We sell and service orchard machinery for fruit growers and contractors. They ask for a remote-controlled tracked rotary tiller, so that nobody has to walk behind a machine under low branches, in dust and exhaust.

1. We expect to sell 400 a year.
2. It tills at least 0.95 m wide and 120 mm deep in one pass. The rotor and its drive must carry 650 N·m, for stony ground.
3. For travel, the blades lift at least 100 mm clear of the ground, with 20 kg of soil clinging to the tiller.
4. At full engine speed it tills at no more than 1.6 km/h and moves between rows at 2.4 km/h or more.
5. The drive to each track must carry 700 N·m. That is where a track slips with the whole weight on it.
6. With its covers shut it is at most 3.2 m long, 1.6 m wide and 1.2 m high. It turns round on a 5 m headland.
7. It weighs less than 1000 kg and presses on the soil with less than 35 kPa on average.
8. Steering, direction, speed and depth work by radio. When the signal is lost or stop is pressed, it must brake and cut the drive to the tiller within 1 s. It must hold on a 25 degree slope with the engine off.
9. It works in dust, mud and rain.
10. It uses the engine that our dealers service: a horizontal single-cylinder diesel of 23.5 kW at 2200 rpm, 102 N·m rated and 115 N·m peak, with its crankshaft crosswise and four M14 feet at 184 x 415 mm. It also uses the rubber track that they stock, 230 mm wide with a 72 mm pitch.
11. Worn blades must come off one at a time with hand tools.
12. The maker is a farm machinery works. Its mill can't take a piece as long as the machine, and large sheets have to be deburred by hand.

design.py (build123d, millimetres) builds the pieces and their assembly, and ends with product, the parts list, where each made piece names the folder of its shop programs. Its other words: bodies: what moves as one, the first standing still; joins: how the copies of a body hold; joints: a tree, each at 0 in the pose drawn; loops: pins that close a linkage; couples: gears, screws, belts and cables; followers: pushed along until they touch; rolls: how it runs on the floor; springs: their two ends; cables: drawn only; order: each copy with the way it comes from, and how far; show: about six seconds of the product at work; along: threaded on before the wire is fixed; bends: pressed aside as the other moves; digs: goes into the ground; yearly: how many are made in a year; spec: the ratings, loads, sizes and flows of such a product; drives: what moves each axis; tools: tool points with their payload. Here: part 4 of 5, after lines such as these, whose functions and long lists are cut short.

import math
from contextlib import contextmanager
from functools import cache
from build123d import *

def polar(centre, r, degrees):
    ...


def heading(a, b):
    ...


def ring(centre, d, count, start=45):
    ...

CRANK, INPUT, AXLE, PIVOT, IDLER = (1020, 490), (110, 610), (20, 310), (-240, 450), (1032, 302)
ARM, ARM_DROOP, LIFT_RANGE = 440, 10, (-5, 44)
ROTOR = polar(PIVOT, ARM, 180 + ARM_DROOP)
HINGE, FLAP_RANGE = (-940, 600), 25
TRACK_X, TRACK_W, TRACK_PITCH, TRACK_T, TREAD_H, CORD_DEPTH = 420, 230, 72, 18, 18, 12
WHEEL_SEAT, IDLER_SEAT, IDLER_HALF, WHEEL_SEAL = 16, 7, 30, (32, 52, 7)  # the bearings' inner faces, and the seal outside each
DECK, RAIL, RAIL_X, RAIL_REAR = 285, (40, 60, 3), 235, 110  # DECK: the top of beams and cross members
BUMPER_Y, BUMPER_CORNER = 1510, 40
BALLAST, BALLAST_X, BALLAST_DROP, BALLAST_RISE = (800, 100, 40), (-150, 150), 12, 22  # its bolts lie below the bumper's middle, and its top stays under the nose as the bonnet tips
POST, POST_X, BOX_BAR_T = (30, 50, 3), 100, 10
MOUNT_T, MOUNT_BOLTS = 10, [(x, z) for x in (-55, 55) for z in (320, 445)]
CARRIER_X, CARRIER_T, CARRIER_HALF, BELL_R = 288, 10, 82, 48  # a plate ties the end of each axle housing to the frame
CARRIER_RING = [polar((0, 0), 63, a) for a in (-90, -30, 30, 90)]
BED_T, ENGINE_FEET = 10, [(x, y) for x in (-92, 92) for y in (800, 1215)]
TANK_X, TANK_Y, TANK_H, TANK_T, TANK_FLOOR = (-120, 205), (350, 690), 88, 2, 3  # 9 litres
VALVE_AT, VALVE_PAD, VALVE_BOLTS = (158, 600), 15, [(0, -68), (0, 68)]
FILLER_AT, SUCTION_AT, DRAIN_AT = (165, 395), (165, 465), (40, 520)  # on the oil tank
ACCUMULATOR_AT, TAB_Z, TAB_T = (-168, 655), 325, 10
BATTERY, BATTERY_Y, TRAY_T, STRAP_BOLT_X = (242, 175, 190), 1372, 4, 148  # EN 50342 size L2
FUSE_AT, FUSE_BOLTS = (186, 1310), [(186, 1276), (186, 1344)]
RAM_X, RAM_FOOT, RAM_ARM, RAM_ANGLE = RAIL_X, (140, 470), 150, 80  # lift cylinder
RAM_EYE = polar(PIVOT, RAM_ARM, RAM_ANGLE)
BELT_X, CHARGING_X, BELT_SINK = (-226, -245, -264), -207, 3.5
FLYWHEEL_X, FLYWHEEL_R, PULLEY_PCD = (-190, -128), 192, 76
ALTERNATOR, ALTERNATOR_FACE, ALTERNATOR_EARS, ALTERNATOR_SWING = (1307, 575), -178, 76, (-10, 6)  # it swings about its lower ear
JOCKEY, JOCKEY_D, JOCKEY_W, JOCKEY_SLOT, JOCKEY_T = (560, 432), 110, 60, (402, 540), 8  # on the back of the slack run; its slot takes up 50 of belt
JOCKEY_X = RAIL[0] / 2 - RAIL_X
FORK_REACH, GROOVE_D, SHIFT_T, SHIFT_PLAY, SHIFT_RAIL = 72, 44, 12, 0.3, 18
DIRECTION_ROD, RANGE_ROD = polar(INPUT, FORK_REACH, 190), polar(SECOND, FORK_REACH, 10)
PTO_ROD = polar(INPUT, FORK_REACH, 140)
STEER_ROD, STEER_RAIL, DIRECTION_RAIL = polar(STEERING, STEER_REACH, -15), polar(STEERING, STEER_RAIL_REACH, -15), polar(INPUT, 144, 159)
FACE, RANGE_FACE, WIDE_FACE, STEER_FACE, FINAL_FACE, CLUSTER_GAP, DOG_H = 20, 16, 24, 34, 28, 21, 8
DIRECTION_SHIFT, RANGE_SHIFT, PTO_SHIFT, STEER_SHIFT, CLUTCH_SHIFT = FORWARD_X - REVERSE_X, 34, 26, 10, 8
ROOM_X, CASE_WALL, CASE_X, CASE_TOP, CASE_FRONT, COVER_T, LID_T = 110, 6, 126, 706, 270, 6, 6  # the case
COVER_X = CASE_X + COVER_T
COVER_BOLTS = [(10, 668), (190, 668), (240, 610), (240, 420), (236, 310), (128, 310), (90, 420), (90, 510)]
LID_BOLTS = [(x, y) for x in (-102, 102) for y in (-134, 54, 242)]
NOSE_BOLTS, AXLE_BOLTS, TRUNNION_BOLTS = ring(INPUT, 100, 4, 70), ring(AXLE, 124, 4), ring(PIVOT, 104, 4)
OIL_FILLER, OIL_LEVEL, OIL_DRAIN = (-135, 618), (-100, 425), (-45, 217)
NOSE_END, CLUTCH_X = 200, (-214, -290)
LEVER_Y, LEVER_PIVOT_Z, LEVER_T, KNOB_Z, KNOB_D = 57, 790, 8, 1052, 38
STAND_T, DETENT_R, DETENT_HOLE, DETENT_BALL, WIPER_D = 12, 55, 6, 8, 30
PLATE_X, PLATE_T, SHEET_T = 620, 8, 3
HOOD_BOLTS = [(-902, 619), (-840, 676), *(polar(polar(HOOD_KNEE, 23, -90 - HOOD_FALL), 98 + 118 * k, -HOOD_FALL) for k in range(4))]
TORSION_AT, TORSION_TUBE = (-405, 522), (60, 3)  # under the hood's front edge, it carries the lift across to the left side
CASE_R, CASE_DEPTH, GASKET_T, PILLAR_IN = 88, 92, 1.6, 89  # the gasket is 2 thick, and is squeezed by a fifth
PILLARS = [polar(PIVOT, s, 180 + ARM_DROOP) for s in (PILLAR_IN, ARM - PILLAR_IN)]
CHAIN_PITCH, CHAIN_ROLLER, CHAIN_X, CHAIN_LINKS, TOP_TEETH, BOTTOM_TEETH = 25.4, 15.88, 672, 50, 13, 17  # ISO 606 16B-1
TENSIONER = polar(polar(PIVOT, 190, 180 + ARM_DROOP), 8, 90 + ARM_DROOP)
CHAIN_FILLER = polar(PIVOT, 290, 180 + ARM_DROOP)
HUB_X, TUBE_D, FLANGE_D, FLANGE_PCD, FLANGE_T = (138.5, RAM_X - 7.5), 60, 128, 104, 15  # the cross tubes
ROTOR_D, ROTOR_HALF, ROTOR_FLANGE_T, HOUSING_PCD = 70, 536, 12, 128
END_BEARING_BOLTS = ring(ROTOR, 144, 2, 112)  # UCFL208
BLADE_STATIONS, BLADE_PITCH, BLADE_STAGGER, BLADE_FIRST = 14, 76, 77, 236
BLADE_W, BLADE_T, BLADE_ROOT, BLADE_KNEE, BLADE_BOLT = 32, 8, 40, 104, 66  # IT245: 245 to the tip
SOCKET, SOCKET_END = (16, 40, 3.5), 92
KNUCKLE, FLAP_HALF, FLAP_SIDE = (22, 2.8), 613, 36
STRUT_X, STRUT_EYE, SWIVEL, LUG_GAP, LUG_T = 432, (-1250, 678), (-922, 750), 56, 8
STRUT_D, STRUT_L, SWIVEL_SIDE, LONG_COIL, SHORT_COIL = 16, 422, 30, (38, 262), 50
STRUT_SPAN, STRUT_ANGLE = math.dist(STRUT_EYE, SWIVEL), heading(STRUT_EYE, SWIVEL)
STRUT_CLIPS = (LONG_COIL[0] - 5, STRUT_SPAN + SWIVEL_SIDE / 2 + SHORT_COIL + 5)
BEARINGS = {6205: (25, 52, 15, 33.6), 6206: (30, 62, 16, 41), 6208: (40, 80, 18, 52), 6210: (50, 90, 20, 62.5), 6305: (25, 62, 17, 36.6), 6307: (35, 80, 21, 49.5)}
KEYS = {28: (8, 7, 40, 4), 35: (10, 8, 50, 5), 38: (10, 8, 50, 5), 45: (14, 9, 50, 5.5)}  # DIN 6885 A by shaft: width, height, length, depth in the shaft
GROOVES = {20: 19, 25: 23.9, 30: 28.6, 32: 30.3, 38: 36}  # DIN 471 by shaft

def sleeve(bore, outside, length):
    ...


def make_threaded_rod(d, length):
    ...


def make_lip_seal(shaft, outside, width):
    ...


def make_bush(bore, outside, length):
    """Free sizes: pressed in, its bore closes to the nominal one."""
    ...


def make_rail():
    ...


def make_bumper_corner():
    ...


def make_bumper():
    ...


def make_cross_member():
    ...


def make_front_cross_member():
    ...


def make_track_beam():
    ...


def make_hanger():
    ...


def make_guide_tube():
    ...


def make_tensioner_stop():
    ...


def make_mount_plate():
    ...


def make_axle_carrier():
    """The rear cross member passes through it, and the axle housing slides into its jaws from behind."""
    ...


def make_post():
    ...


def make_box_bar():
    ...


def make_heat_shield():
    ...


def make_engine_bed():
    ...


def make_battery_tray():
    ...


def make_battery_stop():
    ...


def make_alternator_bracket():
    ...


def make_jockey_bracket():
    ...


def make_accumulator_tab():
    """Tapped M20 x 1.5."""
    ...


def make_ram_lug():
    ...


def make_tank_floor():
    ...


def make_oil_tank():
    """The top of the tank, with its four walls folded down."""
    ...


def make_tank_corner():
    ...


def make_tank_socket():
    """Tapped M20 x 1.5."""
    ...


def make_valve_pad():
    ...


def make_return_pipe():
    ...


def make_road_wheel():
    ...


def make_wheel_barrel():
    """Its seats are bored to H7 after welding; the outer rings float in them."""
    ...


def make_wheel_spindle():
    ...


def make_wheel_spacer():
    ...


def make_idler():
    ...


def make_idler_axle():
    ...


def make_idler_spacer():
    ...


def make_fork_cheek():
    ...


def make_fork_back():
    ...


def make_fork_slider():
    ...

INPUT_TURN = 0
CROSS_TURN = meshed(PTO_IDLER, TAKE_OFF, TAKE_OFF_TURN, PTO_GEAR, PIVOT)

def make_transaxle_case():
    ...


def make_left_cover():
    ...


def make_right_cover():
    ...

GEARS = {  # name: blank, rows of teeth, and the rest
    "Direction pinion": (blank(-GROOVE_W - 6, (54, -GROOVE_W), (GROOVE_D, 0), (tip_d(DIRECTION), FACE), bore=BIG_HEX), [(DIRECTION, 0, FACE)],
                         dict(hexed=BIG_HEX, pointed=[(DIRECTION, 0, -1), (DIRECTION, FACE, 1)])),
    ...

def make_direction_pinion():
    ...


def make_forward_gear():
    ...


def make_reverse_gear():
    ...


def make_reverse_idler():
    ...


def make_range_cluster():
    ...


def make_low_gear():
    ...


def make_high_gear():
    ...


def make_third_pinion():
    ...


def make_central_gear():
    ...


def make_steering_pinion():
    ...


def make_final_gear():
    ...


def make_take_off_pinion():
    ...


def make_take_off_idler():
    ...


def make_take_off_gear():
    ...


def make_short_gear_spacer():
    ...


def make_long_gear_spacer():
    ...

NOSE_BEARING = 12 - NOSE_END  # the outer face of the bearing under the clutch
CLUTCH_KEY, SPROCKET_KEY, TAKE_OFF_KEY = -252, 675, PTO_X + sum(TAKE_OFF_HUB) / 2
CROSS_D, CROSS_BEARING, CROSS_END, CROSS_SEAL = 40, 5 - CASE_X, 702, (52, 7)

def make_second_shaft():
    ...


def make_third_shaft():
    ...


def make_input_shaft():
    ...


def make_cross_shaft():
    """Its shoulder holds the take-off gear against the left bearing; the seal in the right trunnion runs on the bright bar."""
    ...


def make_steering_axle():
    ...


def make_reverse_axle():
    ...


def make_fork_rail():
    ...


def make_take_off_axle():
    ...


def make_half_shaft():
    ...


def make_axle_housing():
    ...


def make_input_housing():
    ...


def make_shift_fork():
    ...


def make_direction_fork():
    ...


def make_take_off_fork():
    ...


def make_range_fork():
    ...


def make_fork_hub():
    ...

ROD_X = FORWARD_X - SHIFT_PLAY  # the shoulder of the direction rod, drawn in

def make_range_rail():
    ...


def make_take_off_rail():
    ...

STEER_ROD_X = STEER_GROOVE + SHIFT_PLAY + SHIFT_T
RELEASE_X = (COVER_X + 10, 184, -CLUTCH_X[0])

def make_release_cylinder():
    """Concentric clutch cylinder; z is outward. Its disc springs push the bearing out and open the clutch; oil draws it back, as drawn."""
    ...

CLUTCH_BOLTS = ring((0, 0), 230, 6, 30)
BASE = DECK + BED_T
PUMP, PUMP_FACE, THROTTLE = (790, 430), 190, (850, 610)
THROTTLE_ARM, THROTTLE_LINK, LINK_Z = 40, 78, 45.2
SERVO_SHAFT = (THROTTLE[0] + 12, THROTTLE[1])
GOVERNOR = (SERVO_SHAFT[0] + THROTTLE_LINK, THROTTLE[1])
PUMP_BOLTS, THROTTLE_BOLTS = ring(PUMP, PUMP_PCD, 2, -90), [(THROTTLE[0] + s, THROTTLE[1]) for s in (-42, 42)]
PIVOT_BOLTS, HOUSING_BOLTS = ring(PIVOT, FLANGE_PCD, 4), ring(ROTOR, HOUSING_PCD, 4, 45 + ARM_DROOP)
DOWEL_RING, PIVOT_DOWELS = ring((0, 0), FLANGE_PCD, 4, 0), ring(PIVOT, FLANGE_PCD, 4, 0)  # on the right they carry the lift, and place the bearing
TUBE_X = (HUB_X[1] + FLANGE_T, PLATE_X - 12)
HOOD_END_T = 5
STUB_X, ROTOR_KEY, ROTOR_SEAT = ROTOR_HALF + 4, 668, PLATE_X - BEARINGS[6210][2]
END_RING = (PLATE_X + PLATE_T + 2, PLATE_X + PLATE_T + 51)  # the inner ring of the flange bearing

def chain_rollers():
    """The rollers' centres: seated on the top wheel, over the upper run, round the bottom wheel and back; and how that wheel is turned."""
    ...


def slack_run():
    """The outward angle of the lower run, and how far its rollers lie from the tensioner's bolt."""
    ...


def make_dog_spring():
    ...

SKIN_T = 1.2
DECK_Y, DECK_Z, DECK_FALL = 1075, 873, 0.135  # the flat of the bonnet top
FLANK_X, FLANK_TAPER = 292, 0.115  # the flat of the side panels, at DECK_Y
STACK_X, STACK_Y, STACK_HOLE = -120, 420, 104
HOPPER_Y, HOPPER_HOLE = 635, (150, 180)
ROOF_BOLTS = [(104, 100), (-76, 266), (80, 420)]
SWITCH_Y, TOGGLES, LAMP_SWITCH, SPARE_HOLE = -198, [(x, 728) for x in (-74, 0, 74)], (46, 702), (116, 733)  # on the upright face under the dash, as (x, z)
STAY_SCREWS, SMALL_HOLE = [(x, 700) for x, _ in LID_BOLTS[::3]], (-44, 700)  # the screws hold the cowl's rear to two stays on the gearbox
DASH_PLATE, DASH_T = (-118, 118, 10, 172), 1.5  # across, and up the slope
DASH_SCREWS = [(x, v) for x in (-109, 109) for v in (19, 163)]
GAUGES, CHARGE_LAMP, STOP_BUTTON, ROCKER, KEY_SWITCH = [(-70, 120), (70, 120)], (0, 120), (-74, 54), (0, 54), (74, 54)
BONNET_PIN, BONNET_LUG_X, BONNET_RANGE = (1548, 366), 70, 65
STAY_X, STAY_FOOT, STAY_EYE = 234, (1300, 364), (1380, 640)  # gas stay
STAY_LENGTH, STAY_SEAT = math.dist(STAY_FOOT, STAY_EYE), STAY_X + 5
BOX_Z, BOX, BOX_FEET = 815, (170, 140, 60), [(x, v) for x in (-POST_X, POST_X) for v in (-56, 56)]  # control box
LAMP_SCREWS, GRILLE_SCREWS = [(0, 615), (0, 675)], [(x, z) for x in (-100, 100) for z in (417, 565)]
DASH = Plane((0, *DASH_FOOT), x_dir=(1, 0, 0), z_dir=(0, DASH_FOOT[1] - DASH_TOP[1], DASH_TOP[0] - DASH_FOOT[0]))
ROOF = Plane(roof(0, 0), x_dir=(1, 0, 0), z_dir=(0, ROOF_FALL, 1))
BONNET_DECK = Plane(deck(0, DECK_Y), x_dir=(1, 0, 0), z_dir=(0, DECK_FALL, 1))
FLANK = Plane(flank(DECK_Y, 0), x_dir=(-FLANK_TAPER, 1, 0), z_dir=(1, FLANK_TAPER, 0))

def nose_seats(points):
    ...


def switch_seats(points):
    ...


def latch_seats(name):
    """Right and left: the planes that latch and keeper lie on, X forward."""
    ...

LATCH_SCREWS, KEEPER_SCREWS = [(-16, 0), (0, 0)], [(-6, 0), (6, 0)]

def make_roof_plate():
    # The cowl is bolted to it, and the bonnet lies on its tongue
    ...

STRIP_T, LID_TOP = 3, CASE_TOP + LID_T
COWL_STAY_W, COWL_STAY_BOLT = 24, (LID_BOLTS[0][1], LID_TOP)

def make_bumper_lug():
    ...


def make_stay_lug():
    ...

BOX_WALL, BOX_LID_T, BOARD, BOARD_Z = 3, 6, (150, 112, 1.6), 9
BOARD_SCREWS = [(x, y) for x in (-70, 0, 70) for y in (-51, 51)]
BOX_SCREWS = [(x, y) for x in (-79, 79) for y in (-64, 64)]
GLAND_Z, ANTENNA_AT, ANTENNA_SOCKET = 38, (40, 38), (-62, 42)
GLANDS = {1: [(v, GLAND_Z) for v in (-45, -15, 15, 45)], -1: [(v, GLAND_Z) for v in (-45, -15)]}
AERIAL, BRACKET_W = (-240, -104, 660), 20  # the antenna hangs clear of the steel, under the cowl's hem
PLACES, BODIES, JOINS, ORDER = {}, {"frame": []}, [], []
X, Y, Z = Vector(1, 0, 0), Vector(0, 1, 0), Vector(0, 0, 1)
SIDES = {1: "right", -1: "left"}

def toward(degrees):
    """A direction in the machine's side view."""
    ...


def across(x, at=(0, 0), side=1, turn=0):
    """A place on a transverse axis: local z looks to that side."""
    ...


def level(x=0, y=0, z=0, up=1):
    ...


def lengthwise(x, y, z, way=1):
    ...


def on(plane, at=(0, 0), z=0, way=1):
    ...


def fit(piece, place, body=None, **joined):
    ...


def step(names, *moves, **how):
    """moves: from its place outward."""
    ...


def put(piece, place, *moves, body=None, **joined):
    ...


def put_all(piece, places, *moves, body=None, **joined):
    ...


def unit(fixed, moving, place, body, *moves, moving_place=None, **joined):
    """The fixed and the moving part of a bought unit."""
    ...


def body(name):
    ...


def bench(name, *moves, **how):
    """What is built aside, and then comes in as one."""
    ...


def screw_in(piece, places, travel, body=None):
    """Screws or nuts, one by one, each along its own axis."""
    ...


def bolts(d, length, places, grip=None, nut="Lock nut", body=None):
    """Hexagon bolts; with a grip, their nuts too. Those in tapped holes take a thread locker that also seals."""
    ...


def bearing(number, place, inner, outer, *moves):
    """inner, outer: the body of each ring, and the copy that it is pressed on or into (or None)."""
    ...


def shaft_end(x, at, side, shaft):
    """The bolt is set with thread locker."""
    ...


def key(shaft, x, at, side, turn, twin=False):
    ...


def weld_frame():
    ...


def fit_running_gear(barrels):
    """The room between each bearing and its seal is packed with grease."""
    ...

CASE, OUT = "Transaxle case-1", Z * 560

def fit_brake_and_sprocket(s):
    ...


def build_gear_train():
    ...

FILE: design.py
def fit_clutch():
    with body("clutch"):
        shaft = put("Input shaft", across(0, INPUT, 1, INPUT_TURN), X * -270)
        bearing(6206, across(CASE_X - 16, INPUT), ("clutch", shaft), ("frame", CASE))
        bearing(6206, across(NOSE_BEARING + 16, INPUT, -1), ("clutch", shaft), ("frame", "Input housing-1"), X * -130)
    for s, side in SIDES.items():
        cover_copy = put(f"{side.title()} cover", across(CASE_X if s > 0 else -COVER_X), X * s * 180)
        bolts(8, 20, [across(s * COVER_X, p, s) for p in COVER_BOLTS])
        put_all("Rail seal", [across(s * COVER_X, p, -s) for p in (PTO_ROD, RANGE_ROD)[:2 - (s > 0)]], X * s * 50, press=cover_copy)
    nose = across(0, INPUT, -1, heading(INPUT, NOSE_BOLTS[0]))
    housing = put("Input housing", nose, X * -190)
    put("Input seal", across(-NOSE_END, INPUT), X * -100, press=housing)
    bolts(10, 30, [across(-RELEASE_X[0], p, -1) for p in NOSE_BOLTS])
    unit("Release cylinder", "Release bearing", nose, "release bearing", X * -160, moving_place=across(-RELEASE_X[1], INPUT, -1), press=housing)
    with body("clutch"):
        key(28, CLUTCH_KEY, INPUT, 1, INPUT_TURN)
        pulley = across(0, INPUT, -1, INPUT_TURN)
        step([*(fit(piece, pulley) for piece in ("Clutch hub", "Clutch pulley", "Clutch cover")), fit("Clutch fingers", pulley, "clutch fingers")], X * -90)
        bolts(8, 25, [on(pulley, p, -CLUTCH_X[1] - 6) for p in CLUTCH_BOLTS])
        shaft_end(CLUTCH_X[1], INPUT, -1, shaft)


DETENT = lengthwise(0, LEVER_Y + 8 + LEVER_T, LEVER_PIVOT_Z - DETENT_R)

def build_transaxle():
    put("Transaxle case", level())
    cross_shaft = build_gear_train()
    fit_clutch()
    for s, side in SIDES.items():
        unit("Steering cylinder", "Steering rod", across(s * COVER_X, STEER_ROD, s), f"{side} steering", X * s * 120, moving_place=across(s * STEER_ROD_X, STEER_ROD, s))
        with bench(f"{side} trunnion", X * s * (600 if s > 0 else 40)):
            trunnion = put("Trunnion", across(0, PIVOT, s))
            put("Cross seal" if s > 0 else "Sealing cap", across(s * (CROSS_SEAL[1] - CROSS_BEARING), PIVOT, -s), X * s * -20, press=trunnion)
        bolts(10, 25, [across(s * (CASE_X + 12), p, s) for p in TRUNNION_BOLTS])
        fit_brake_and_sprocket(s)
    screw_in("Breather", [across(CASE_X, OIL_FILLER)], 25)
    screw_in("Drain plug", [across(CASE_X, p) for p in (OIL_DRAIN, OIL_LEVEL)], 25)
    blade_y = LEVER_Y + 8
    with bench("case lid", Z * 40):
        lid = put("Case lid", level(z=CASE_TOP))
        put("Lever stand", lengthwise(0, blade_y + LEVER_T + STAND_T, CASE_TOP + LID_T, -1), Z * 30, weld=lid)
        put("Antenna bracket", level(0, AERIAL[1]), Z * 30, weld=lid)
        put("Lever seal", level(0, blade_y + LEVER_T, CASE_TOP + LID_T), Y * -40, glue=lid)
    put_all("Cowl stay", [across(x) for x, _ in STAY_SCREWS], Z * 30)
    for x, y in LID_BOLTS:
        stayed = y == COWL_STAY_BOLT[0]
        bolts(8, 25 if stayed else 20, [level(x, y, LID_TOP + STRIP_T * stayed)])
    with body("lever"):
        with bench("lever", Z * 200):
            blade = put("Lever blade", lengthwise(0, blade_y + LEVER_T, LEVER_PIVOT_Z, -1))
            put("Lever stem", level(0, LEVER_Y, LEVER_PIVOT_Z), Y * -30, weld=blade)
        screw_in("Nut M10", [level(0, LEVER_Y, KNOB_Z - 25)], 30)
        screw_in("Knob", [level(0, LEVER_Y, KNOB_Z)], 25)
    put("Wave washer", lengthwise(0, blade_y, LEVER_PIVOT_Z, -1), Y * -30)
    bolts(10, 35, [lengthwise(0, blade_y - 0.5, LEVER_PIVOT_Z, -1)], LEVER_T + STAND_T + 0.5)
    unit("Detent plunger", "Detent ball", DETENT, "detent", Y * 30, moving_place=on(DETENT, z=math.sqrt(DETENT_BALL ** 2 - DETENT_HOLE ** 2) / 2 + 0.01))
    screw_in("Nut M12", [on(DETENT, z=STAND_T)], 20)
    return cross_shaft


# ---- engine, hydraulics and electrics
ENGINE_PARTS = ("Engine", "Fuel tank", "Starter", "Silencer", "Air cleaner", "Oil filter")
BOX_BACK = lengthwise(0, CASE_FRONT + MOUNT_T - BOX_BAR_T, BOX_Z, -1)


def box_wall(side, at):
    return across(side * BOX[0] / 2, (BOX_BACK.origin.Y - at[1], BOX_Z + at[0]), side)


def fit_ballast():
    """Two bars, bolted through the bumper before the battery stands behind it."""
    front, z, t = BUMPER_Y + RAIL[0] / 2, DECK + RAIL[1] / 2 - BALLAST_DROP, BALLAST[2]
    for k in (1, 2):
        put("Ballast bar", lengthwise(0, front + k * t, z, -1), Y * 100)
    bolts(16, 150, [lengthwise(x, front + 2 * t, z) for x in BALLAST_X], RAIL[0] + 2 * t)


def fit_power():
    top = DECK + TANK_FLOOR + TANK_H
    screw_in("Dipstick cap", [level(*FILLER_AT, top + 20)], 95)
    screw_in("Drain plug", [level(*DRAIN_AT, DECK - 20, -1)], 25)
    put("Accumulator", level(*ACCUMULATOR_AT, TAB_Z), Z * -30)
    screw_in("Suction strainer", [level(*SUCTION_AT, top + 20)], 110)
    put("Valve block", level(*VALVE_AT, top + VALVE_PAD), Z * 60)
    bolts(10, 25, [level(VALVE_AT[0] + x, VALVE_AT[1] + y, top + VALVE_PAD + 14) for x, y in VALVE_BOLTS])
    step([*(fit(piece, level()) for piece in ENGINE_PARTS), fit("Water float", level(0, HOPPER_Y)), fit("Flywheel", across(0, CRANK, -1), "crankshaft"), fit("Governor lever", across(PUMP_FACE, GOVERNOR), "governor")],
         Z * 300, Y * 60, Z * 25, Y * 60, Z * 600)
    put_all("Washer M14", [level(x, y, DECK, -1) for x, y in ENGINE_FEET], Z * -30)
    bolts(14, 55, [level(x, y, DECK - 2.5, -1) for x, y in ENGINE_FEET])
    for (x, y), way_in in zip(ENGINE_FEET, ([X * -70, Y * -100], [Y * 150], [X * 60, Y * 600], [Y * 150])):
        put("Lock nut M14", level(x, y, BASE + 22), Z * 22, *way_in)
    with body("crankshaft"):
        put("Crank pulley", across(FLYWHEEL_X[0], CRANK, -1), X * -30)
        bolts(10, 35, [across(FLYWHEEL_X[0] - 16, p, -1) for p in ring(CRANK, PULLEY_PCD, 3, 0)])
    put("Hydraulic pump", across(PUMP_FACE, PUMP), X * 30)
    bolts(10, 30, [across(PUMP_FACE + 14, p) for p in PUMP_BOLTS])
    unit("Throttle servo", "Throttle arm", across(PUMP_FACE, THROTTLE), "throttle", X * 30, moving_place=across(PUMP_FACE, SERVO_SHAFT))
    bolts(6, 16, [across(PUMP_FACE + 4, p) for p in THROTTLE_BOLTS])
    put("Throttle link", across(PUMP_FACE + LINK_Z, polar(SERVO_SHAFT, THROTTLE_ARM, -90)), X * 20, body="throttle link")
    for mover, at in (("throttle", SERVO_SHAFT), ("governor", GOVERNOR)):
        screw_in("Lock nut M4", [across(PUMP_FACE + LINK_Z + 2.2, polar(at, THROTTLE_ARM, -90))], 12, mover)
    put("Battery", level(0, BATTERY_Y, DECK), Z * 450)
    put("Battery strap", level(0, BATTERY_Y, DECK), Z * 250)
    bolts(8, 20, [level(s * STRAP_BOLT_X, BATTERY_Y, DECK + 3) for s in SIDES], 3 + TRAY_T)
    put("Fuse holder", level(*FUSE_AT, DECK), Z * 80)
    bolts(6, 16, [level(*p, DECK + 4) for p in FUSE_BOLTS], 4 + TRAY_T)
    with bench("alternator", X * 60, Z * 300):
        put("Alternator", across(ALTERNATOR_FACE, ALTERNATOR, -1))
    put("Alternator pulley", across(ALTERNATOR_FACE, ALTERNATOR, -1), X * -50, body="alternator")
    bolts(10, 25, [across(ALTERNATOR_FACE - 8, p, -1) for p in ring(ALTERNATOR, 2 * ALTERNATOR_EARS, 2, 90)])
    unit("Jockey stud", "Jockey pulley", across(JOCKEY_X, JOCKEY, -1), "jockey", X * -60)
    put("Washer M16", across(JOCKEY_X + JOCKEY_T, JOCKEY), X * 28)
    screw_in("Lock nut M16", [across(JOCKEY_X + JOCKEY_T + 3, JOCKEY)], 24)
    step([fit("Charging belt", across(CHARGING_X))], in_place="wound")  # endless belts, laid on with jockey, alternator and engine slid back
    step([fit("Drive belt", across(x)) for x in BELT_X], in_place="wound")
    with bench("control box", Y * -60, X * 300):
        put("Control box", BOX_BACK)
        put("Controller board", on(BOX_BACK, z=BOARD_Z), Y * -70)
        screw_in("Screw M3x8", [on(BOX_BACK, p, BOARD_Z + BOARD[2]) for p in BOARD_SCREWS], 70)
        supply, *looms = [box_wall(s, p) for s in SIDES for p in GLANDS[s]]
        screw_in("Gland", [supply], 20)
        screw_in("Loom plug", looms, 20)
        screw_in("Antenna socket", [box_wall(-1, ANTENNA_AT)], 20)
        put("Control box lid", on(BOX_BACK, z=BOX[2]), Y * -20)
        screw_in("Screw M4x16", [on(BOX_BACK, p, BOX[2] + BOX_LID_T) for p in BOX_SCREWS], 20)
    bolts(6, 12, [on(BOX_BACK, p, 4) for p in BOX_FEET])
    screw_in("Antenna", [level(*AERIAL, -1)], 15)
    screw_in("Panel nut 6", [on(level(*AERIAL), z=STRIP_T)], 10)
    step([fit("Cable tie", lengthwise(RAIL_X, y, DECK, -1), tie="Rail-1") for y in (450, 650, 880, 1050)], in_place="tied")


# ---- the tiller
ROTOR_TURN = chain_rollers()[1]
BLADES = [((k - (BLADE_STATIONS - 1) / 2) * BLADE_PITCH, BLADE_FIRST + BLADE_STAGGER * k + 90 * (1 - s), s) for k in range(BLADE_STATIONS) for s in SIDES]
FLANGE_TURN = {1: BLADES[-1][1], -1: BLADES[0][1]}  # the bolts lie between the last blades
SKIN_X = PLATE_X + PLATE_T


def fit_cross_tubes():
    for s, side in SIDES.items():
        with bench(f"{side} pivot hub", X * s * (600 if s > 0 else 120)):
            hub = put("Pivot hub", across(0, PIVOT, s))
            put("Pivot bush", across(s * HUB_X[0], PIVOT, s), X * s * -90, press=hub)
        with bench(f"{side} cross tube", X * s * (500 if s > 0 else 40)):
            tube = put("Cross tube", across(s * TUBE_X[0], PIVOT, s))
            put("Lift arm" if s > 0 else "Inner flange", across(s * HUB_X[1], PIVOT, s), X * s * -30, weld=tube)
            put("Dowel flange" if s > 0 else "Outer flange", across(s * TUBE_X[1], PIVOT, s), X * s * 30, weld=tube)
        bolts(10, 25, [across(s * TUBE_X[0], p, s) for p in PIVOT_BOLTS])


def build_rotor():
    tube = put("Rotor tube", across(-ROTOR_HALF, ROTOR))
    for s in SIDES:
        put("Rotor flange", across(s * ROTOR_HALF, ROTOR, s, FLANGE_TURN[s]), X * s * 30, weld=tube)
    for x, turn, _ in BLADES:
        put("Blade socket", Plane((x, *ROTOR), x_dir=X, z_dir=toward(turn)), toward(turn) * 40, weld=tube)
    for x, turn, s in BLADES:
        put(f"{SIDES[s].title()} blade", across(x - s * BLADE_T / 2, ROTOR, 1, turn), toward(turn) * 60)
        inward = -1 if x > 0 else 1
        bolts(10, 30, [across(x + inward * SOCKET[0] / 2, polar(ROTOR, BLADE_BOLT, turn), inward)], SOCKET[0])
    stubs = {}
    for s, piece in ((1, "Drive stub"), (-1, "Idle stub")):
        with bench(piece.lower(), X * s * 30):
            stubs[s] = put(piece, across(0, ROTOR, s, ROTOR_TURN))
            put("Rotor flange", across(s * (ROTOR_HALF + ROTOR_FLANGE_T), ROTOR, s, FLANGE_TURN[s]), X * s * -30, weld=stubs[s])
        bolts(12, 40, [across(s * (ROTOR_HALF + 2 * ROTOR_FLANGE_T), p, s) for p in ring(ROTOR, FLANGE_PCD, 4, FLANGE_TURN[s] + 45)], 2 * ROTOR_FLANGE_T)
    return stubs


def lug_places(x):
    return [across(x + LUG_GAP / 2), across(x - LUG_GAP / 2 - LUG_T)]


def build_flap():
    flap = put("Flap", across(0))
    put("Flap knuckle", across(-FLAP_HALF - 6, HINGE), Y * 40, weld=flap)
    put_all("Flap rib", [across(x - SHEET_T / 2) for s in SIDES for x in (s * (FLAP_HALF - SHEET_T / 2), s * STRUT_X)], toward(250) * 60, weld=flap)
    put_all("Flap lug", lug_places(STRUT_X) + lug_places(-STRUT_X), Z * 60, weld=flap)


def fit_strut(s):
    x, side, way = s * STRUT_X, SIDES[s], toward(STRUT_ANGLE)
    along = lambda z: Plane(Vector(x, *STRUT_EYE) + way * z, x_dir=X * s, z_dir=way)
    clip = lambda z: Plane(along(z).origin, x_dir=X * s, z_dir=way * -s)
    with bench(f"{side} strut", Z * 100), body(f"{side} strut"):
        eye = put("Strut eye", across(x - (LUG_GAP - 1) / 2, STRUT_EYE))
        strut = put("Strut", along(0), way * 30, weld=eye)
        put("Eye sleeve", across(x - LUG_GAP / 2, STRUT_EYE), X * 70, body="flap")
        put("R-clip", clip(STRUT_CLIPS[0]), X * s * 50, snap=strut)
        put("Washer M16", along(LONG_COIL[0] - 3), way * STRUT_L)
        put("Long spring", along(LONG_COIL[0]), way * STRUT_L)
        with body(f"{side} swivel"):
            put("Washer M16", along(LONG_COIL[1]), way * 180)
            put("Spring spacer", along(LONG_COIL[1] + 3), way * 180)
            put("Swivel", across(x, SWIVEL, 1, STRUT_ANGLE), way * 120)
        put("Short spring", along(STRUT_SPAN + SWIVEL_SIDE / 2), way * 90)
        put("Washer M16", along(STRUT_CLIPS[1] - 5), way * 40)
        put("R-clip", clip(STRUT_CLIPS[1]), X * s * 50, snap=strut)
    outside = LUG_GAP / 2 + LUG_T
    bolts(12, 90, [across(x + s * outside, STRUT_EYE, s)], 2 * outside, body="flap")
    with body(f"{side} swivel"):
        screw_in("Swivel sleeve", [across(x + e * (LUG_GAP - 1) / 2, SWIVEL, e) for e in SIDES], 20)
        bolts(10, 25, [across(x + e * (outside + 0.5), SWIVEL, e) for e in SIDES])


def build_tiller(cross_shaft):
    fit_cross_tubes()
    with bench("tiller", X * -30, Y * -500):
        hood = put("Rotor hood", across(0))
        ends = [put("Hood end", across(PLATE_X - HOOD_END_T if s > 0 else -PLATE_X), X * s * 30, weld=hood) for s in SIDES]
        put("Torsion tube", across(HOOD_END_T - PLATE_X, TORSION_AT), Z * -100, weld=ends)
        put_all("Hood lug", lug_places(STRUT_X) + lug_places(-STRUT_X), toward(120) * 80, weld=hood)
        put("Left side plate", across(-SKIN_X), X * -40)
        put_all("Washer M10", [across(-SKIN_X, p, -1) for p in HOOD_BOLTS], X * -20)
        bolts(10, 30, [across(-SKIN_X - 2, p, -1) for p in HOOD_BOLTS], 2 + PLATE_T + HOOD_END_T)
        with bench("rotor", X * 80, Z * -500), body("rotor"):
            stubs = build_rotor()
        place = across(-SKIN_X, ROTOR, -1, heading(ROTOR, END_BEARING_BOLTS[0]))
        unit("Flange bearing", "Flange bearing ring", place, "rotor", X * -70, moving_place=across(-END_RING[0], ROTOR, -1))
        JOINS.append(["Flange bearing ring-1", stubs[-1], "press"])  # the ring's two set screws lock it as well
        bolts(14, 40, [across(-SKIN_X - 14, p, -1) for p in END_BEARING_BOLTS], 14 + PLATE_T)
        with bench("flap", Y * -100):
            with body("flap"):
                build_flap()
            put("Hinge rod", across(0, HINGE), X * 1260)
        bolts(10, 25, [across(-SKIN_X, HINGE, -1)])
    bolts(10, 35, [across(-SKIN_X, p, -1) for p in PIVOT_BOLTS], PLATE_T + 12)
    put_all("Dowel 10x30", [across(TUBE_X[1], p) for p in PIVOT_DOWELS], X * 30, press="Dowel flange-1")
    with bench("right side plate", X * 130):
        put("Right side plate", across(PLATE_X))
        with bench("rotor housing", X * -40):
            housing = put("Rotor housing", across(0, ROTOR, 1, ARM_DROOP))
            put("Rotor seal", across(PLATE_X - 44, ROTOR), X * -20, press=housing)
            bearing(6210, across(ROTOR_SEAT, ROTOR), ("rotor", stubs[1]), ("tiller", housing))
        bolts(10, 35, [across(PLATE_X - 12, p, -1) for p in HOUSING_BOLTS], 12 + PLATE_T)
        put_all("Case pillar", [across(SKIN_X, p) for p in PILLARS], X * 20)
        put("Chain tensioner", across(SKIN_X, TENSIONER, 1, slack_run()[0]), X * 20)
        bolts(10, 25, [across(PLATE_X, p, -1) for p in (*PILLARS, TENSIONER)])
        screw_in("Drain plug", [across(PLATE_X, CHAIN_FILLER, -1)], 25)
    put_all("Washer M10", [across(SKIN_X, p) for p in HOOD_BOLTS], X * 20)
    bolts(10, 30, [across(SKIN_X + 2, p) for p in HOOD_BOLTS])
    for p, way_in in zip(HOOD_BOLTS, (270, 270, 270, 220, 270, 236)):
        put("Lock nut M10", across(PLATE_X - HOOD_END_T, p, -1), X * -18, toward(way_in) * 500)
    bolts(10, 25, [across(SKIN_X, HINGE)])
    bearing(6307, across(SKIN_X, PIVOT), ("cross shaft", cross_shaft), ("tiller", None), X * 80)
    for mover, d, z, at, turn in (("cross shaft", 35, SPROCKET_KEY, PIVOT, CROSS_TURN), ("rotor", 45, ROTOR_KEY, ROTOR, ROTOR_TURN)):
        with body(mover):
            key(d, z, at, 1, turn, twin=True)
    put("Cross housing", across(SKIN_X, PIVOT), X * 80)
    bolts(10, 35, [across(TUBE_X[1], p, -1) for p in PIVOT_BOLTS])
    for mover, piece, shaft, at, turn in (("cross shaft", "Top chain wheel", cross_shaft, PIVOT, CROSS_TURN), ("rotor", "Bottom chain wheel", stubs[1], ROTOR, ROTOR_TURN)):
        with body(mover):
            put(piece, across(0, at, 1, turn), X * 90)
            shaft_end(CROSS_END + 2, at, 1, shaft)
    step([fit("Chain", across(CHAIN_X))], in_place="opened")
    put("Case gasket", across(SKIN_X + GASKET_T / 2 - 1), X * 110)
    with bench("chain case", X * 110):
        face = put("Case face", across(SKIN_X + GASKET_T + CASE_DEPTH))
        first = put("Case wall", across(SKIN_X + GASKET_T, PIVOT, 1, 180 + ARM_DROOP), X * -30, weld=face)
        put("Case wall", across(SKIN_X + GASKET_T, ROTOR, 1, ARM_DROOP), X * -110, weld=[face, first])
    bolts(10, 20, [across(SKIN_X + GASKET_T + CASE_DEPTH + SHEET_T, p) for p in PILLARS])
    for s in SIDES:
        fit_strut(s)


def fit_lift_cylinder():
    turn = heading(RAM_FOOT, RAM_EYE)
    with body("ram"):
        unit("Lift cylinder", "Lift rod", across(RAM_X, RAM_FOOT, 1, turn), "ram rod", Z * 60, X * 200, moving_place=across(RAM_X, RAM_EYE, 1, turn))
    for piece, at, grip, mover, seat in (("Foot pin", RAM_FOOT, RAIL[0] + 20, "frame", []), ("Clevis pin", RAM_EYE, 39, "ram rod", "Lift rod-1")):
        pin = put(piece, across(RAM_X + grip / 2, at, -1), X * (grip + 15), body=mover, press=seat)
        put("Circlip 20", across(RAM_X - grip / 2 - 0.2, at, -1), X * -20, body=mover, snap=pin)


# ---- covers
PANEL_UNITS = [("Gauge", 52, GAUGES), ("Charge lamp", 22, [CHARGE_LAMP]), ("Stop button", 22, [STOP_BUTTON]), ("Key switch", 22, [KEY_SWITCH])]
LEFT_FLANK = Plane((-FLANK.origin.X, DECK_Y, 0), x_dir=(FLANK_TAPER, 1, 0), z_dir=(1, -FLANK_TAPER, 0))


def fit_panel_units(piece, hole, seats, sheet):
    screw_in(piece, seats, 60)
    screw_in(f"Panel nut {hole}", [on(seat, z=-sheet, way=-1) for seat in seats], 50)


def fit_covers():
    with bench("cowl", Z * 460):
        put("Cowl", level())
        with bench("dash", DASH.z_dir * 70):
            dash = put("Dash plate", DASH)
            for piece, hole, points in PANEL_UNITS:
                fit_panel_units(piece, hole, [on(DASH, p, DASH_T) for p in points], DASH_T)
            put("Rocker switch", on(DASH, ROCKER, DASH_T), DASH.z_dir * 40, snap=dash)
        screw_in("Tapping screw 4.2x9.5", [on(DASH, p, DASH_T) for p in DASH_SCREWS], 15)
        fit_panel_units("Toggle switch", 12, switch_seats(TOGGLES), SKIN_T)
        fit_panel_units("Lamp switch", 16, switch_seats([LAMP_SWITCH]), SKIN_T)
    screw_in("Washer M6", [on(ROOF, p) for p in ROOF_BOLTS], 10)
    bolts(6, 12, [on(ROOF, p, 1.6) for p in ROOF_BOLTS])
    screw_in("Screw M5x10", switch_seats(STAY_SCREWS), 15)
    put("Tail pipe", level(STACK_X, STACK_Y, 914), Z * 50, clamp="Silencer-1")
    with bench("bonnet", Y * 2, Z * 640), body("bonnet"):
        top = put("Bonnet top", level())
        panels = {s: put(f"{side.title()} side panel", level(), X * s * 100, weld=top) for s, side in SIDES.items()}
        mask = put("Nose mask", level(), toward(-20) * 200, weld=[top, *panels.values()])
        put_all("Bonnet lug", [across(BONNET_LUG_X + 6.5), across(-BONNET_LUG_X - 10.5)], Y * -60, weld=mask)
        boss = put("Stay boss", across(STAY_SEAT, STAY_EYE), X * -30, weld=panels[1])
        screw_in("Hinge sleeve", [across(s * (BONNET_LUG_X + 6), BONNET_PIN, s) for s in SIDES], 12, "frame")
        put("Top mesh", BONNET_DECK.offset(-SKIN_T - 1), Z * -60, weld=top)  # spot welded
        for s, vent, reflector in ((1, FLANK, FLANK.offset(3)), (-1, LEFT_FLANK.offset(-1), LEFT_FLANK.offset(-3))):
            put("Side vent", vent, X * s * 30, glue=panels[s])
            put("Reflector", reflector, X * s * 30, glue=panels[s])
        step([fit(piece, level(), clamp=top) for piece in ("Hopper trim", "Filler trim")], in_place="opened")
        put("Grille", level(), Y * 40)
        step([fit(piece, level()) for piece in ("Headlamp housing", "Right reflector bowl", "Left reflector bowl", "Right lens", "Left lens")], Y * 140)
        for piece, points in (("Tapping screw 4.2x9.5", GRILLE_SCREWS), ("Tapping screw 3.5x6.5", LAMP_SCREWS)):
            screw_in(piece, [on(seat, z=-SKIN_T, way=-1) for seat in nose_seats(tuple(points))], 15)
        for seat in latch_seats("bonnet"):
            put("Keeper", seat, seat.z_dir * 20)
            screw_in("Tapping screw 3.5x6.5", [on(seat, p, 1.5) for p in KEEPER_SCREWS], 15)
        with body("stay"):
            turn = heading(STAY_FOOT, STAY_EYE)
            unit("Stay rod", "Stay barrel", across(STAY_X, STAY_FOOT, 1, turn), "stay barrel", X * -40, Z * -400, moving_place=across(STAY_X, STAY_EYE, 1, turn))
        put("Shoulder screw", across(STAY_SEAT, STAY_EYE, -1), X * -30, Z * -400, glue=boss)
    for s in SIDES:
        place, way_in = across(s * BONNET_LUG_X, BONNET_PIN, -s), (Z * -29.5, Y * 300)  # clear even with the bonnet shut, as drawn: between the ballast and the nose's foot
        put("Bolt M8x25", place, X * s * -27, *way_in)
        put("Lock nut M8", on(place, z=-11, way=-1), X * s * 16, *way_in)
    # The stay's screws take thread locker. The lower one and the hinge bolts go in with the bonnet open
    put("Shoulder screw", across(STAY_SEAT, STAY_FOOT, -1), X * -45, Y * -80, Z * -200, glue="Stay lug-1")
    for side, seat in zip(SIDES.values(), latch_seats("cowl")):
        unit("Latch", "Latch bail", seat, f"{side} latch", seat.x_dir * 8, seat.z_dir * 40)
        screw_in("Tapping screw 3.5x6.5", [on(seat, p, 1.5) for p in LATCH_SCREWS], 25)


def lay_out():
    barrels = weld_frame()
    fit_running_gear(barrels)
    with bench("transaxle", Y * -400):
        cross_shaft = build_transaxle()
    for x, z in MOUNT_BOLTS:
        put("Bolt M12x25", lengthwise(x, CASE_FRONT + MOUNT_T, z), Y * 28, Z * 90)
    for s in SIDES:
        for u, v in CARRIER_RING:
            put("Bolt M12x25", across(s * CARRIER_X, (AXLE[0] + u, AXLE[1] + v), -s), X * s * -36, Z * math.copysign(40, v), Y * -300)
    step([fit("Track", across(s * TRACK_X)) for s in SIDES], in_place="wound")  # endless tracks, levered on with the idlers drawn back
    fit_ballast()
    fit_power()
    with body("tiller"):
        build_tiller(cross_shaft)
    fit_lift_cylinder()
    for name, at, x in (("direction", DIRECTION_ROD, ROD_X), ("range", RANGE_ROD, ROD_X - DIRECTION_SHIFT)):
        unit("Push rod case", "Push rod", across(COVER_X, at), name, X * 120, moving_place=across(x, at))
    fit_covers()


def copies(piece, shape):
    return [place * shape for place in PLACES[piece]]


# ================================================================ pieces
RED, BLACK, BLUE, STEEL, ZINC = "#e0262c paint", "#16181c paint", "#2f8fd0 paint", "steel", "zinc steel"
S235, S355, DC01, C45, ALLOY, GEAR_STEEL = "mild steel S235", "structural steel S355", "steel DC01", "steel C45", "alloy steel 42CrMo4", "case-hardening steel 16MnCr5"
PIECES = {}


def made(material, finish, *names):
    PIECES.update({name: {"folder": name.lower().replace(" ", "_").replace("-", "_"), "material": material, "finish": finish} for name in names})


def bought(name, what, finish=None, material=None, grams=None, **more):
    given = {"bought": what, "finish": finish, "material": material, "grams": grams, **more}
    PIECES[name] = {word: value for word, value in given.items() if value}


def thread(male, d, pitch, z0, z1, points=((0, 0),), plane=Plane.XY):
    return [{"male": male, "d": d, "pitch": pitch, "from": list(plane.from_local_coords((*p, z0))), "to": list(plane.from_local_coords((*p, z1)))} for p in points]


made(S235, BLACK, "Bumper corner", "Bumper", "Ballast bar", "Front cross member", "Track beam", "Hanger", "Wheel barrel", "Guide tube", "Tensioner stop", "Box bar", "Stay lug",
     "Heat shield", "Jockey bracket", "Accumulator tab", "Return pipe", "Cowl stay", "Dowel flange", "Torsion tube",
     "Roof plate", "Engine bed", "Battery tray", "Battery stop", "Battery strap", "Alternator bracket", "Ram lug", "Bumper lug", "Tank floor", "Oil tank", "Tank corner", "Tank socket", "Valve pad",
     "Fork back", "Fork slider", "Fork cheek", "Lever stem", "Cross tube", "Inner flange", "Outer flange", "Rotor hood", "Hood end", "Hood lug", "Case wall", "Case face",
     "Flap", "Flap rib", "Flap knuckle", "Flap lug", "Strut eye", "Strut", "Swivel", "Spring spacer", "Pivot hub", "Rotor housing", "Cross housing")
made(S355, BLACK, "Rail", "Cross member", "Mount plate", "Axle carrier", "Post", "Lever blade", "Lift arm", "Left side plate", "Right side plate", "Rotor tube", "Rotor flange", "Blade socket", "Drive stub", "Idle stub")
made(S235, BLUE, "Left cover", "Right cover", "Case lid", "Lever stand", "Antenna bracket", "Input housing")
made(S235, STEEL, "Short gear spacer", "Long gear spacer")
made(S235, ZINC, "Idler spacer", "Wheel spacer", "End washer", "Case pillar", "Hinge rod", "Eye sleeve", "Swivel sleeve", "Hinge sleeve", "Throttle link")
made(S235, RED, "Stay boss")
made(C45, STEEL, "Wheel spindle", "Idler axle", "Steering axle", "Reverse axle", "Take-off axle", "Range rail", "Take-off rail", "Shift fork", "Take-off fork", "Range fork", "Trunnion",
     "Direction fork", "Fork hub", "Fork rail", "Foot pin", "Clevis pin", "Top chain wheel", "Bottom chain wheel")
made(ALLOY, STEEL, "Input shaft", "Second shaft", "Third shaft", "Cross shaft", "Half shaft")
made(ALLOY, "#6b6157 paint", "Right blade", "Left blade")
made(GEAR_STEEL, STEEL, *GEARS)
made("cast iron", BLUE, "Transaxle case")
made("cast iron", BLACK, "Crank pulley")
made("ductile iron", BLUE, "Axle housing")
made("ductile iron", BLACK, "Road wheel", "Idler", "Track sprocket")
made("spring steel", "#8d9094 paint", "Long spring", "Short spring")
made("spring steel", STEEL, "Dog spring")
made("rubber NBR", "black rubber", "Case gasket", "Lever seal")
made(DC01, RED, "Cowl", "Bonnet top", "Right side panel", "Left side panel", "Nose mask", "Bonnet lug", "Dash plate", "Top mesh")
made(DC01, BLACK, "Side vent")
made("PA12", "black plastic", "Grille")
made("FR4", "green", "Controller board")
PIECES["Fork slider"]["threads"] = thread(False, 20, 2.5, 0, 38)

# Fasteners and bearings
BOLTS = {6: (12, 16), 8: (16, 20, 25), 10: (20, 25, 30, 35), 12: (25, 30, 40, 90), 14: (40, 55), 16: (150,)}
for d, lengths in BOLTS.items():
    for length in lengths:
        bought(f"Bolt M{d}x{length}", f"ISO4017 M{d}x{length}", ZINC)
for d in (4, 6, 8, 10, 12, 14, 16, 20):
    bought(f"Lock nut M{d}", f"ISO10511 M{d}", ZINC)
for d in (10, 12, 20):
    bought(f"Nut M{d}", f"ISO4032 M{d}", ZINC)
for d in (6, 10, 14, 16):
    bought(f"Washer M{d}", f"ISO7089 M{d}", ZINC)
for size in ("M3x8", "M4x16"):
    bought(f"Screw {size}", f"ISO7045 {size}", ZINC)
bought("Screw M5x10", "ISO7045 M5x10", "blackened steel")
for size in ("3.5x6.5", "4.2x9.5"):
    bought(f"Tapping screw {size}", f"TAPPING {size}", ZINC)
for size in ("5x30", "8x30", "10x30"):
    bought(f"Dowel {size}", f"ISO2338 {size}")
for d in GROOVES:
    bought(f"Circlip {d}", f"circlip DIN 471 {d}", "blackened steel", "spring steel", flexible=True)
for width, high, length, _ in KEYS.values():
    bought(f"Key {width}x{high}", f"parallel key DIN 6885 A {width}x{high}x{length}", STEEL, C45)
for number, grams in ((6205, 128), (6206, 200), (6208, 370), (6210, 460), (6305, 230), (6307, 460)):
    what = f"ball bearing {number}-2RS C3, {'x'.join(map(str, BEARINGS[number][:3]))}"
    bought(f"Bearing {number} inner ring", what, STEEL, "bearing steel 100Cr6", round(grams * 0.3))
    bought(f"Bearing {number} outer ring", what, STEEL, "bearing steel 100Cr6", round(grams * 0.7))
for name, size in (("Axle seal", "55x80x10"), ("Input seal", "30x47x7"), ("Rotor seal", "60x80x10"), ("Rail seal", "18x30x6"), ("Cross seal", "40x52x7"), ("Wheel seal", "32x52x7")):
    bought(name, f"radial shaft seal DIN 3760 {size}", "black rubber", "rubber NBR")
bought("Sealing cap", "rubber-covered sealing cap 52x7", "black rubber", "rubber NBR")
bought("Tension screw", "ROD M20x180", ZINC)
bought("Wave washer", "DIN137 M10")
bought("Thrust washer", "hardened washer 31x56x4", STEEL, C45)
bought("R-clip", "spring cotter clip DIN 11024 4 mm", ZINC, "spring steel", flexible=True)
for name, size in (("Gear bush", "30x34, cut to 24"), ("Reverse bush", "20x24x20"), ("Pivot bush", "60x70x80, graphite-plugged")):
    bought(name, f"bronze plain bearing bush ISO 4379 {size}", "bronze", "phosphor bronze")
bought("Flange bearing", "flange bearing UCFL208", BLACK, "cast iron", 1400)
bought("Flange bearing ring", "flange bearing UCFL208", STEEL, "bearing steel 100Cr6", 400)
bought("Breather", "filler cap with vent M20x1.5", "#e8c020 plastic", "PA6", 25, threads=thread(True, 20, 1.5, 0, -14))
bought("Dipstick cap", "filler cap with vent and dipstick M20x1.5", "#e8c020 plastic", "PA6", 30, threads=thread(True, 20, 1.5, 0, -14))
bought("Drain plug", "oil plug DIN 910 M20x1.5", ZINC, S235, threads=thread(True, 20, 1.5, 0, -14))
PLUNGER = "spring plunger M12 with 8 mm ball, 50 to 115 N"
bought("Detent plunger", PLUNGER, "blackened steel", C45, 12, threads=thread(True, 12, 1.75, 0, 26))
bought("Detent ball", PLUNGER, STEEL, "bearing steel 100Cr6", 2)
bought("Cable tie", "cable tie 7.6 x 300", "black plastic", "PA6", 3, flexible=True)
bought("Knob", "ball knob DIN 319 M10", "#c81e28 plastic", "bakelite", 35, threads=thread(False, 10, 1.5, -16.6, 3))

# Engine and drive
DIESEL = "single-cylinder hopper-cooled diesel engine ZS1130, 23.5 kW at 2200 rpm, with 12 V starter, fuel solenoid and senders"
bought("Engine", DIESEL, "#202226 paint", "cast iron", 128000, threads=thread(False, 10, 1.5, PUMP_FACE, PUMP_FACE - 22, PUMP_BOLTS, Plane.YZ) + thread(False, 6, 1, PUMP_FACE, PUMP_FACE - 16, THROTTLE_BOLTS, Plane.YZ))
bought("Flywheel", DIESEL, "#202226 paint", "cast iron", 54000, threads=thread(False, 10, 1.5, -FLYWHEEL_X[0], -FLYWHEEL_X[0] - 24, ring((0, 0), PULLEY_PCD, 3, 0)))
for name, finish, grams in (("Fuel tank", "#202226 paint", 4500), ("Starter", "#202226 paint", 6500), ("Silencer", "#26262a paint", 3500), ("Air cleaner", "#e6dcc0 paint", 2400),
                            ("Oil filter", "#e8c020 paint", 1000), ("Water float", RED, 10), ("Governor lever", ZINC, 30)):
    bought(name, DIESEL, finish, S235, grams)
bought("Tail pipe", "exhaust elbow 56 mm with clamp", "#26262a paint", S235, 700)
bought("Drive belt", "raw-edge cogged V-belt BX99, 17 x 11, datum length 2555", "black rubber", "rubber CR", 480)
bought("Charging belt", "raw-edge cogged V-belt XPA 950", "black rubber", "rubber CR", 110)
CLUTCH = "twin-plate dry clutch in a three-groove pulley, 300 mm, 280 N m"
bought("Clutch pulley", CLUTCH, BLACK, "cast iron", 14070, threads=thread(False, 8, 1.25, -CLUTCH_X[1] - 18, -CLUTCH_X[1] - 34, CLUTCH_BOLTS))
bought("Clutch cover", CLUTCH, BLUE, "cast iron", 2500)
bought("Clutch hub", CLUTCH, STEEL, C45, 750)
bought("Clutch fingers", CLUTCH, STEEL, C45, 180)
JOCKEY_UNIT = "flat back-side belt idler 110 x 60 on sealed bearings, M16 stud"
bought("Jockey stud", JOCKEY_UNIT, ZINC, C45, 350, threads=thread(True, 16, 2, -4, -32))
bought("Jockey pulley", JOCKEY_UNIT, BLACK, S235, 1100)
bought("Track", "rubber track 230x72x39 with steel cords and cores", "#2c2a28 rubber", "rubber NR", 42000)
bought("Chain", "roller chain ISO 606 16B-1, 50 links", "blackened steel", C45, 3440)
bought("Chain tensioner", "spring-loaded chain tensioner with rider, 16B-1", "dark grey paint", S235, 700, threads=thread(False, 10, 1.5, 0, 22))
for fixed, moving, what, finish, grams, tapped, shank in (
        ("Push rod case", "Push rod", "electric linear actuator 12 V 3 A, 500 N, 50 mm, with position feedback", "aluminium", (850, 230), 24, 12),
        ("Steering cylinder", "Steering rod", "single-acting pulling hydraulic cylinder 25 x 16 x 10, 5 MPa", BLACK, (480, 190), 24, 12)):
    bought(fixed, what, finish, S235, grams[0], threads=thread(True, tapped, 1.5, 0, -20))
    bought(moving, what, "chrome", C45, grams[1], threads=thread(True, shank, 1.75, 0, -SHIFT_T))
BRAKE = "cam drum brake 127 x 45, 350 N m, with service and spring parking cylinder, held off by 5 MPa"
bought("Spring brake cylinder", BRAKE, BLACK, S235, 850)
for fixed, moving, what, finish, grams in (
        ("Release cylinder", "Release bearing", "concentric clutch release cylinder with bearing, spring applied 2500 N, drawn back by 5 MPa", BLACK, (1300, 500)),
        ("Brake plate", "Brake drum", BRAKE, BLACK, (1000, 3200)),
        ("Lift cylinder", "Lift rod", "double-acting hydraulic cylinder 50 x 28 x 125, 16 MPa", BLACK, (4200, 1500)),
        ("Throttle servo", "Throttle arm", "throttle servo actuator 12 V 1 A, 3 N m", "black plastic", (220, 20)),
        ("Alternator", "Alternator pulley", "alternator 14 V 35 A with regulator", "aluminium", (3200, 500))):
    bought(fixed, what, finish, S235, grams[0])
    bought(moving, what, STEEL, S235, grams[1])
PIECES["Alternator"]["threads"] = thread(False, 10, 1.5, 0, -22, ring((0, 0), 2 * ALTERNATOR_EARS, 2, 90))
for name in ("Throttle arm", "Governor lever"):
    PIECES[name]["threads"] = thread(True, 4, 0.7, LINK_Z + 2.2, LINK_Z + 9, [(0, -THROTTLE_ARM)])
bought("Hydraulic pump", "gear pump 4 cm3, SAE A flange", "aluminium", "aluminium A356", 2300)

bought("Accumulator", "hydraulic diaphragm accumulator 0.16 l, precharged to 6 MPa, M20x1.5", BLACK, S235, 900, threads=thread(True, 20, 1.5, 0, TAB_T + 4))
bought("Valve block", "hydraulic valve block, six 12 V 1.6 A coils, charging valve 8.5 to 10 MPa, relief, reducer 5 MPa, flow regulator 4 l/min, pilot check valve, return filter", "dark grey paint", S235, 5500)
bought("Suction strainer", "suction strainer M20x1.5", ZINC, S235, 120, threads=thread(True, 20, 1.5, 0, -16))

# Electrics and trim
bought("Battery", "lead-acid starter battery 12 V 60 Ah, L2", "black plastic", "PP", 15000)
bought("Fuse holder", "sealed fuse holder with blade fuse 20 A", "black plastic", "PA6", 60)
ENCLOSURE = "flanged enclosure IP65 170x140x66 with lid seal"
bought("Control box", ENCLOSURE, "light grey plastic", "PC", 260, threads=thread(False, 4, 0.7, BOX[2], BOX[2] - 12, BOX_SCREWS) + thread(False, 3, 0.5, BOARD_Z, BOARD_Z - 7, BOARD_SCREWS)
       + [t for s, points in GLANDS.items() for t in thread(False, 16, 1.5, s * BOX[0] / 2, s * (BOX[0] / 2 - BOX_WALL), points, Plane.YZ)]
       + thread(False, 6, 0.75, -BOX[0] / 2, BOX_WALL - BOX[0] / 2, [ANTENNA_AT], Plane.YZ))
bought("Control box lid", "lid of the " + ENCLOSURE, "light grey plastic", "PC", 110)
bought("Gland", "GLAND M16", "black plastic")
bought("Loom plug", "keyed circular connector M16 IP67, socket and plug, 8 to 12 ways", "black plastic", "PA6", 25, threads=thread(True, 16, 1.5, 0, -8))
bought("Antenna socket", "SMA bulkhead socket with plug", "brass", "brass C360", 8, threads=thread(True, 6, 0.75, 0, -8))
bought("Antenna", "flexible stub antenna 433 MHz, panel mount", "black plastic", "TPE", 15, threads=thread(True, 6, 0.75, 0, -8))
bought("Panel nut 6", "panel nut M6x0.75", "brass", "brass C360", threads=thread(False, 6, 0.75, 0, 4))
for name, what, finish, hole, pitch, depth, grams in (
        ("Gauge", "gauge 52 mm 12 V (coolant temperature; oil pressure)", "black plastic", 52, 1.5, 42, 110), ("Charge lamp", "pilot lamp 22 mm 12 V", "#d81e28 plastic", 22, 1, 34, 20),
        ("Stop button", "emergency stop switch 22 mm, normally closed, 20 A", "#d81e28 plastic", 22, 1, 48, 50), ("Key switch", "ignition key switch 22 mm, 30 A", "chrome", 22, 1, 44, 90),
        ("Toggle switch", "toggle switch (on)-off-(on) with rubber boot", "#d81e28 plastic", 12, 0.75, 28, 30), ("Lamp switch", "pull switch 16 mm, 10 A", "black plastic", 16, 1, 26, 35)):
    bought(name, what, finish, "PA6", grams, threads=thread(True, hole, pitch, 0, -depth))
    bought(f"Panel nut {hole}", f"panel nut M{hole}x{pitch}", "black plastic", "PA6", threads=thread(False, hole, pitch, 0, 4))
bought("Rocker switch", "rocker switch 21x37, 20 A", "black plastic", "PA6", 25)
HEADLAMP = "twin LED headlamp unit 12 V 2 x 15 W"
bought("Headlamp housing", HEADLAMP, "#4a4e54 plastic", "ABS", 700)
for side in ("Right", "Left"):
    bought(f"{side} reflector bowl", HEADLAMP, "chrome", "ABS", 120)
    bought(f"{side} lens", HEADLAMP, "clear", "PC", 45)
bought("Reflector", "amber side reflector, self-adhesive", "#f08a10 plastic", "acrylic", 35)
for name in ("Hopper trim", "Filler trim"):
    bought(name, "rubber edge trim clip strip, cut to length", "black rubber", "rubber EPDM", 30)
bought("Latch", "toggle latch", "chrome", "stainless steel 304", 32)
bought("Latch bail", "toggle latch", "chrome", "stainless steel 304", 13)
STAY = "gas spring strut 8/18, 505 long, 220 stroke, 200 N, with 8 mm eyes"
bought("Stay rod", STAY, "chrome", C45, 100)
bought("Stay barrel", STAY, BLACK, S235, 130)
bought("Shoulder screw", "shoulder screw ISO 7379 8x10 M6", "blackened steel", ALLOY, threads=thread(True, 6, 1, 0, -11))
bought("Keeper", "keeper of the toggle latch", "chrome", "stainless steel 304", 8)


lay_out()

if __name__ == "__main__":
    assembly = Compound(children=[
        *copies("Cross member", make_cross_member()),  # Cross member
        *copies("Axle carrier", make_axle_carrier()),  # Axle carrier
        *copies("Track beam", make_track_beam()),  # Track beam
        *copies("Rail", make_rail()),  # Rail
        *copies("Front cross member", make_front_cross_member()),  # Front cross member
        *copies("Bumper corner", make_bumper_corner()),  # Bumper corner
        *copies("Bumper", make_bumper()),  # Bumper
        *copies("Hanger", make_hanger()),  # Hanger
        *copies("Wheel barrel", make_wheel_barrel()),  # Wheel barrel
        *copies("Guide tube", make_guide_tube()),  # Guide tube
        *copies("Tensioner stop", make_tensioner_stop()),  # Tensioner stop
        *copies("Mount plate", make_mount_plate()),  # Mount plate
        *copies("Post", make_post()),  # Post
        *copies("Roof plate", make_roof_plate()),  # Roof plate
        *copies("Box bar", make_box_bar()),  # Box bar
        *copies("Heat shield", make_heat_shield()),  # Heat shield
        *copies("Jockey bracket", make_jockey_bracket()),  # Jockey bracket
        *copies("Accumulator tab", make_accumulator_tab()),  # Accumulator tab
        *copies("Engine bed", make_engine_bed()),  # Engine bed
        *copies("Battery tray", make_battery_tray()),  # Battery tray
        *copies("Battery stop", make_battery_stop()),  # Battery stop
        *copies("Alternator bracket", make_alternator_bracket()),  # Alternator bracket
        *copies("Ram lug", make_ram_lug()),  # Ram lug
        *copies("Stay lug", make_stay_lug()),  # Stay lug
        *copies("Bumper lug", make_bumper_lug()),  # Bumper lug
        *copies("Tank floor", make_tank_floor()),  # Tank floor
        *copies("Oil tank", make_oil_tank()),  # Oil tank
        *copies("Tank corner", make_tank_corner()),  # Tank corner
        *copies("Tank socket", make_tank_socket()),  # Tank socket
        *copies("Valve pad", make_valve_pad()),  # Valve pad
        *copies("Return pipe", make_return_pipe()),  # Return pipe
        *copies("Wheel spindle", make_wheel_spindle()),  # Wheel spindle
        *copies("Wheel spacer", make_wheel_spacer()),  # Wheel spacer
        *copies("Wheel seal", make_lip_seal(*WHEEL_SEAL)),  # Wheel seal
        *copies("Road wheel", make_road_wheel()),  # Road wheel
        *copies("Fork back", make_fork_back()),  # Fork back
        *copies("Fork slider", make_fork_slider()),  # Fork slider
        *copies("Fork cheek", make_fork_cheek()),  # Fork cheek
        *copies("Tension screw", make_threaded_rod(20, 180)),  # Tension screw
        *copies("Idler", make_idler()),  # Idler
        *copies("Idler axle", make_idler_axle()),  # Idler axle
        *copies("Idler spacer", make_idler_spacer()),  # Idler spacer
        *copies("Transaxle case", make_transaxle_case()),  # Transaxle case
        *copies("Take-off gear", make_take_off_gear()),  # Take-off gear
        *copies("Take-off idler", make_take_off_idler()),  # Take-off idler
        *copies("Final gear", make_final_gear()),  # Final gear
        *copies("Axle housing", make_axle_housing()),  # Axle housing
        *copies("Half shaft", make_half_shaft()),  # Half shaft
        *copies("Axle seal", make_lip_seal(55, 80, 10)),  # Axle seal
        *copies("Central gear", make_central_gear()),  # Central gear
        *copies("Gear bush", make_bush(30, 34, 24)),  # Gear bush
        *copies("Steering pinion", make_steering_pinion()),  # Steering pinion
        *copies("Shift fork", make_shift_fork()),  # Shift fork
        *copies("Fork hub", make_fork_hub()),  # Fork hub
        *copies("Fork rail", make_fork_rail()),  # Fork rail
        *copies("Thrust washer", sleeve(31, 56, 4)),  # Thrust washer
        *copies("Dog spring", make_dog_spring()),  # Dog spring
        *copies("Steering axle", make_steering_axle()),  # Steering axle
        *copies("Low gear", make_low_gear()),  # Low gear
        *copies("Long gear spacer", make_long_gear_spacer()),  # Long gear spacer
        *copies("High gear", make_high_gear()),  # High gear
        *copies("Third pinion", make_third_pinion()),  # Third pinion
        *copies("Third shaft", make_third_shaft()),  # Third shaft
        *copies("Range cluster", make_range_cluster()),  # Range cluster
        *copies("Range fork", make_range_fork()),  # Range fork
        *copies("Forward gear", make_forward_gear()),  # Forward gear
        *copies("Short gear spacer", make_short_gear_spacer()),  # Short gear spacer
        *copies("Reverse gear", make_reverse_gear()),  # Reverse gear
        *copies("Second shaft", make_second_shaft()),  # Second shaft
        *copies("Reverse idler", make_reverse_idler()),  # Reverse idler
        *copies("Reverse bush", make_bush(20, 24, FACE)),  # Reverse bush
        *copies("Reverse axle", make_reverse_axle()),  # Reverse axle
        *copies("Take-off axle", make_take_off_axle()),  # Take-off axle
        *copies("Take-off pinion", make_take_off_pinion()),  # Take-off pinion
        *copies("Take-off fork", make_take_off_fork()),  # Take-off fork
        *copies("Direction pinion", make_direction_pinion()),  # Direction pinion
        *copies("Direction fork", make_direction_fork()),  # Direction fork
        *copies("Range rail", make_range_rail()),  # Range rail
        *copies("Take-off rail", make_take_off_rail()),  # Take-off rail
        *copies("Cross shaft", make_cross_shaft()),  # Cross shaft
        *copies("Input shaft", make_input_shaft()),  # Input shaft
        *copies("Right cover", make_right_cover()),  # Right cover
        *copies("Rail seal", make_lip_seal(SHIFT_RAIL, WIPER_D, COVER_T)),  # Rail seal
        *copies("Left cover", make_left_cover()),  # Left cover
        *copies("Input housing", make_input_housing()),  # Input housing
        *copies("Input seal", make_lip_seal(30, 47, 7)),  # Input seal
        *copies("Release cylinder", make_release_cylinder()),  # Release cylinder
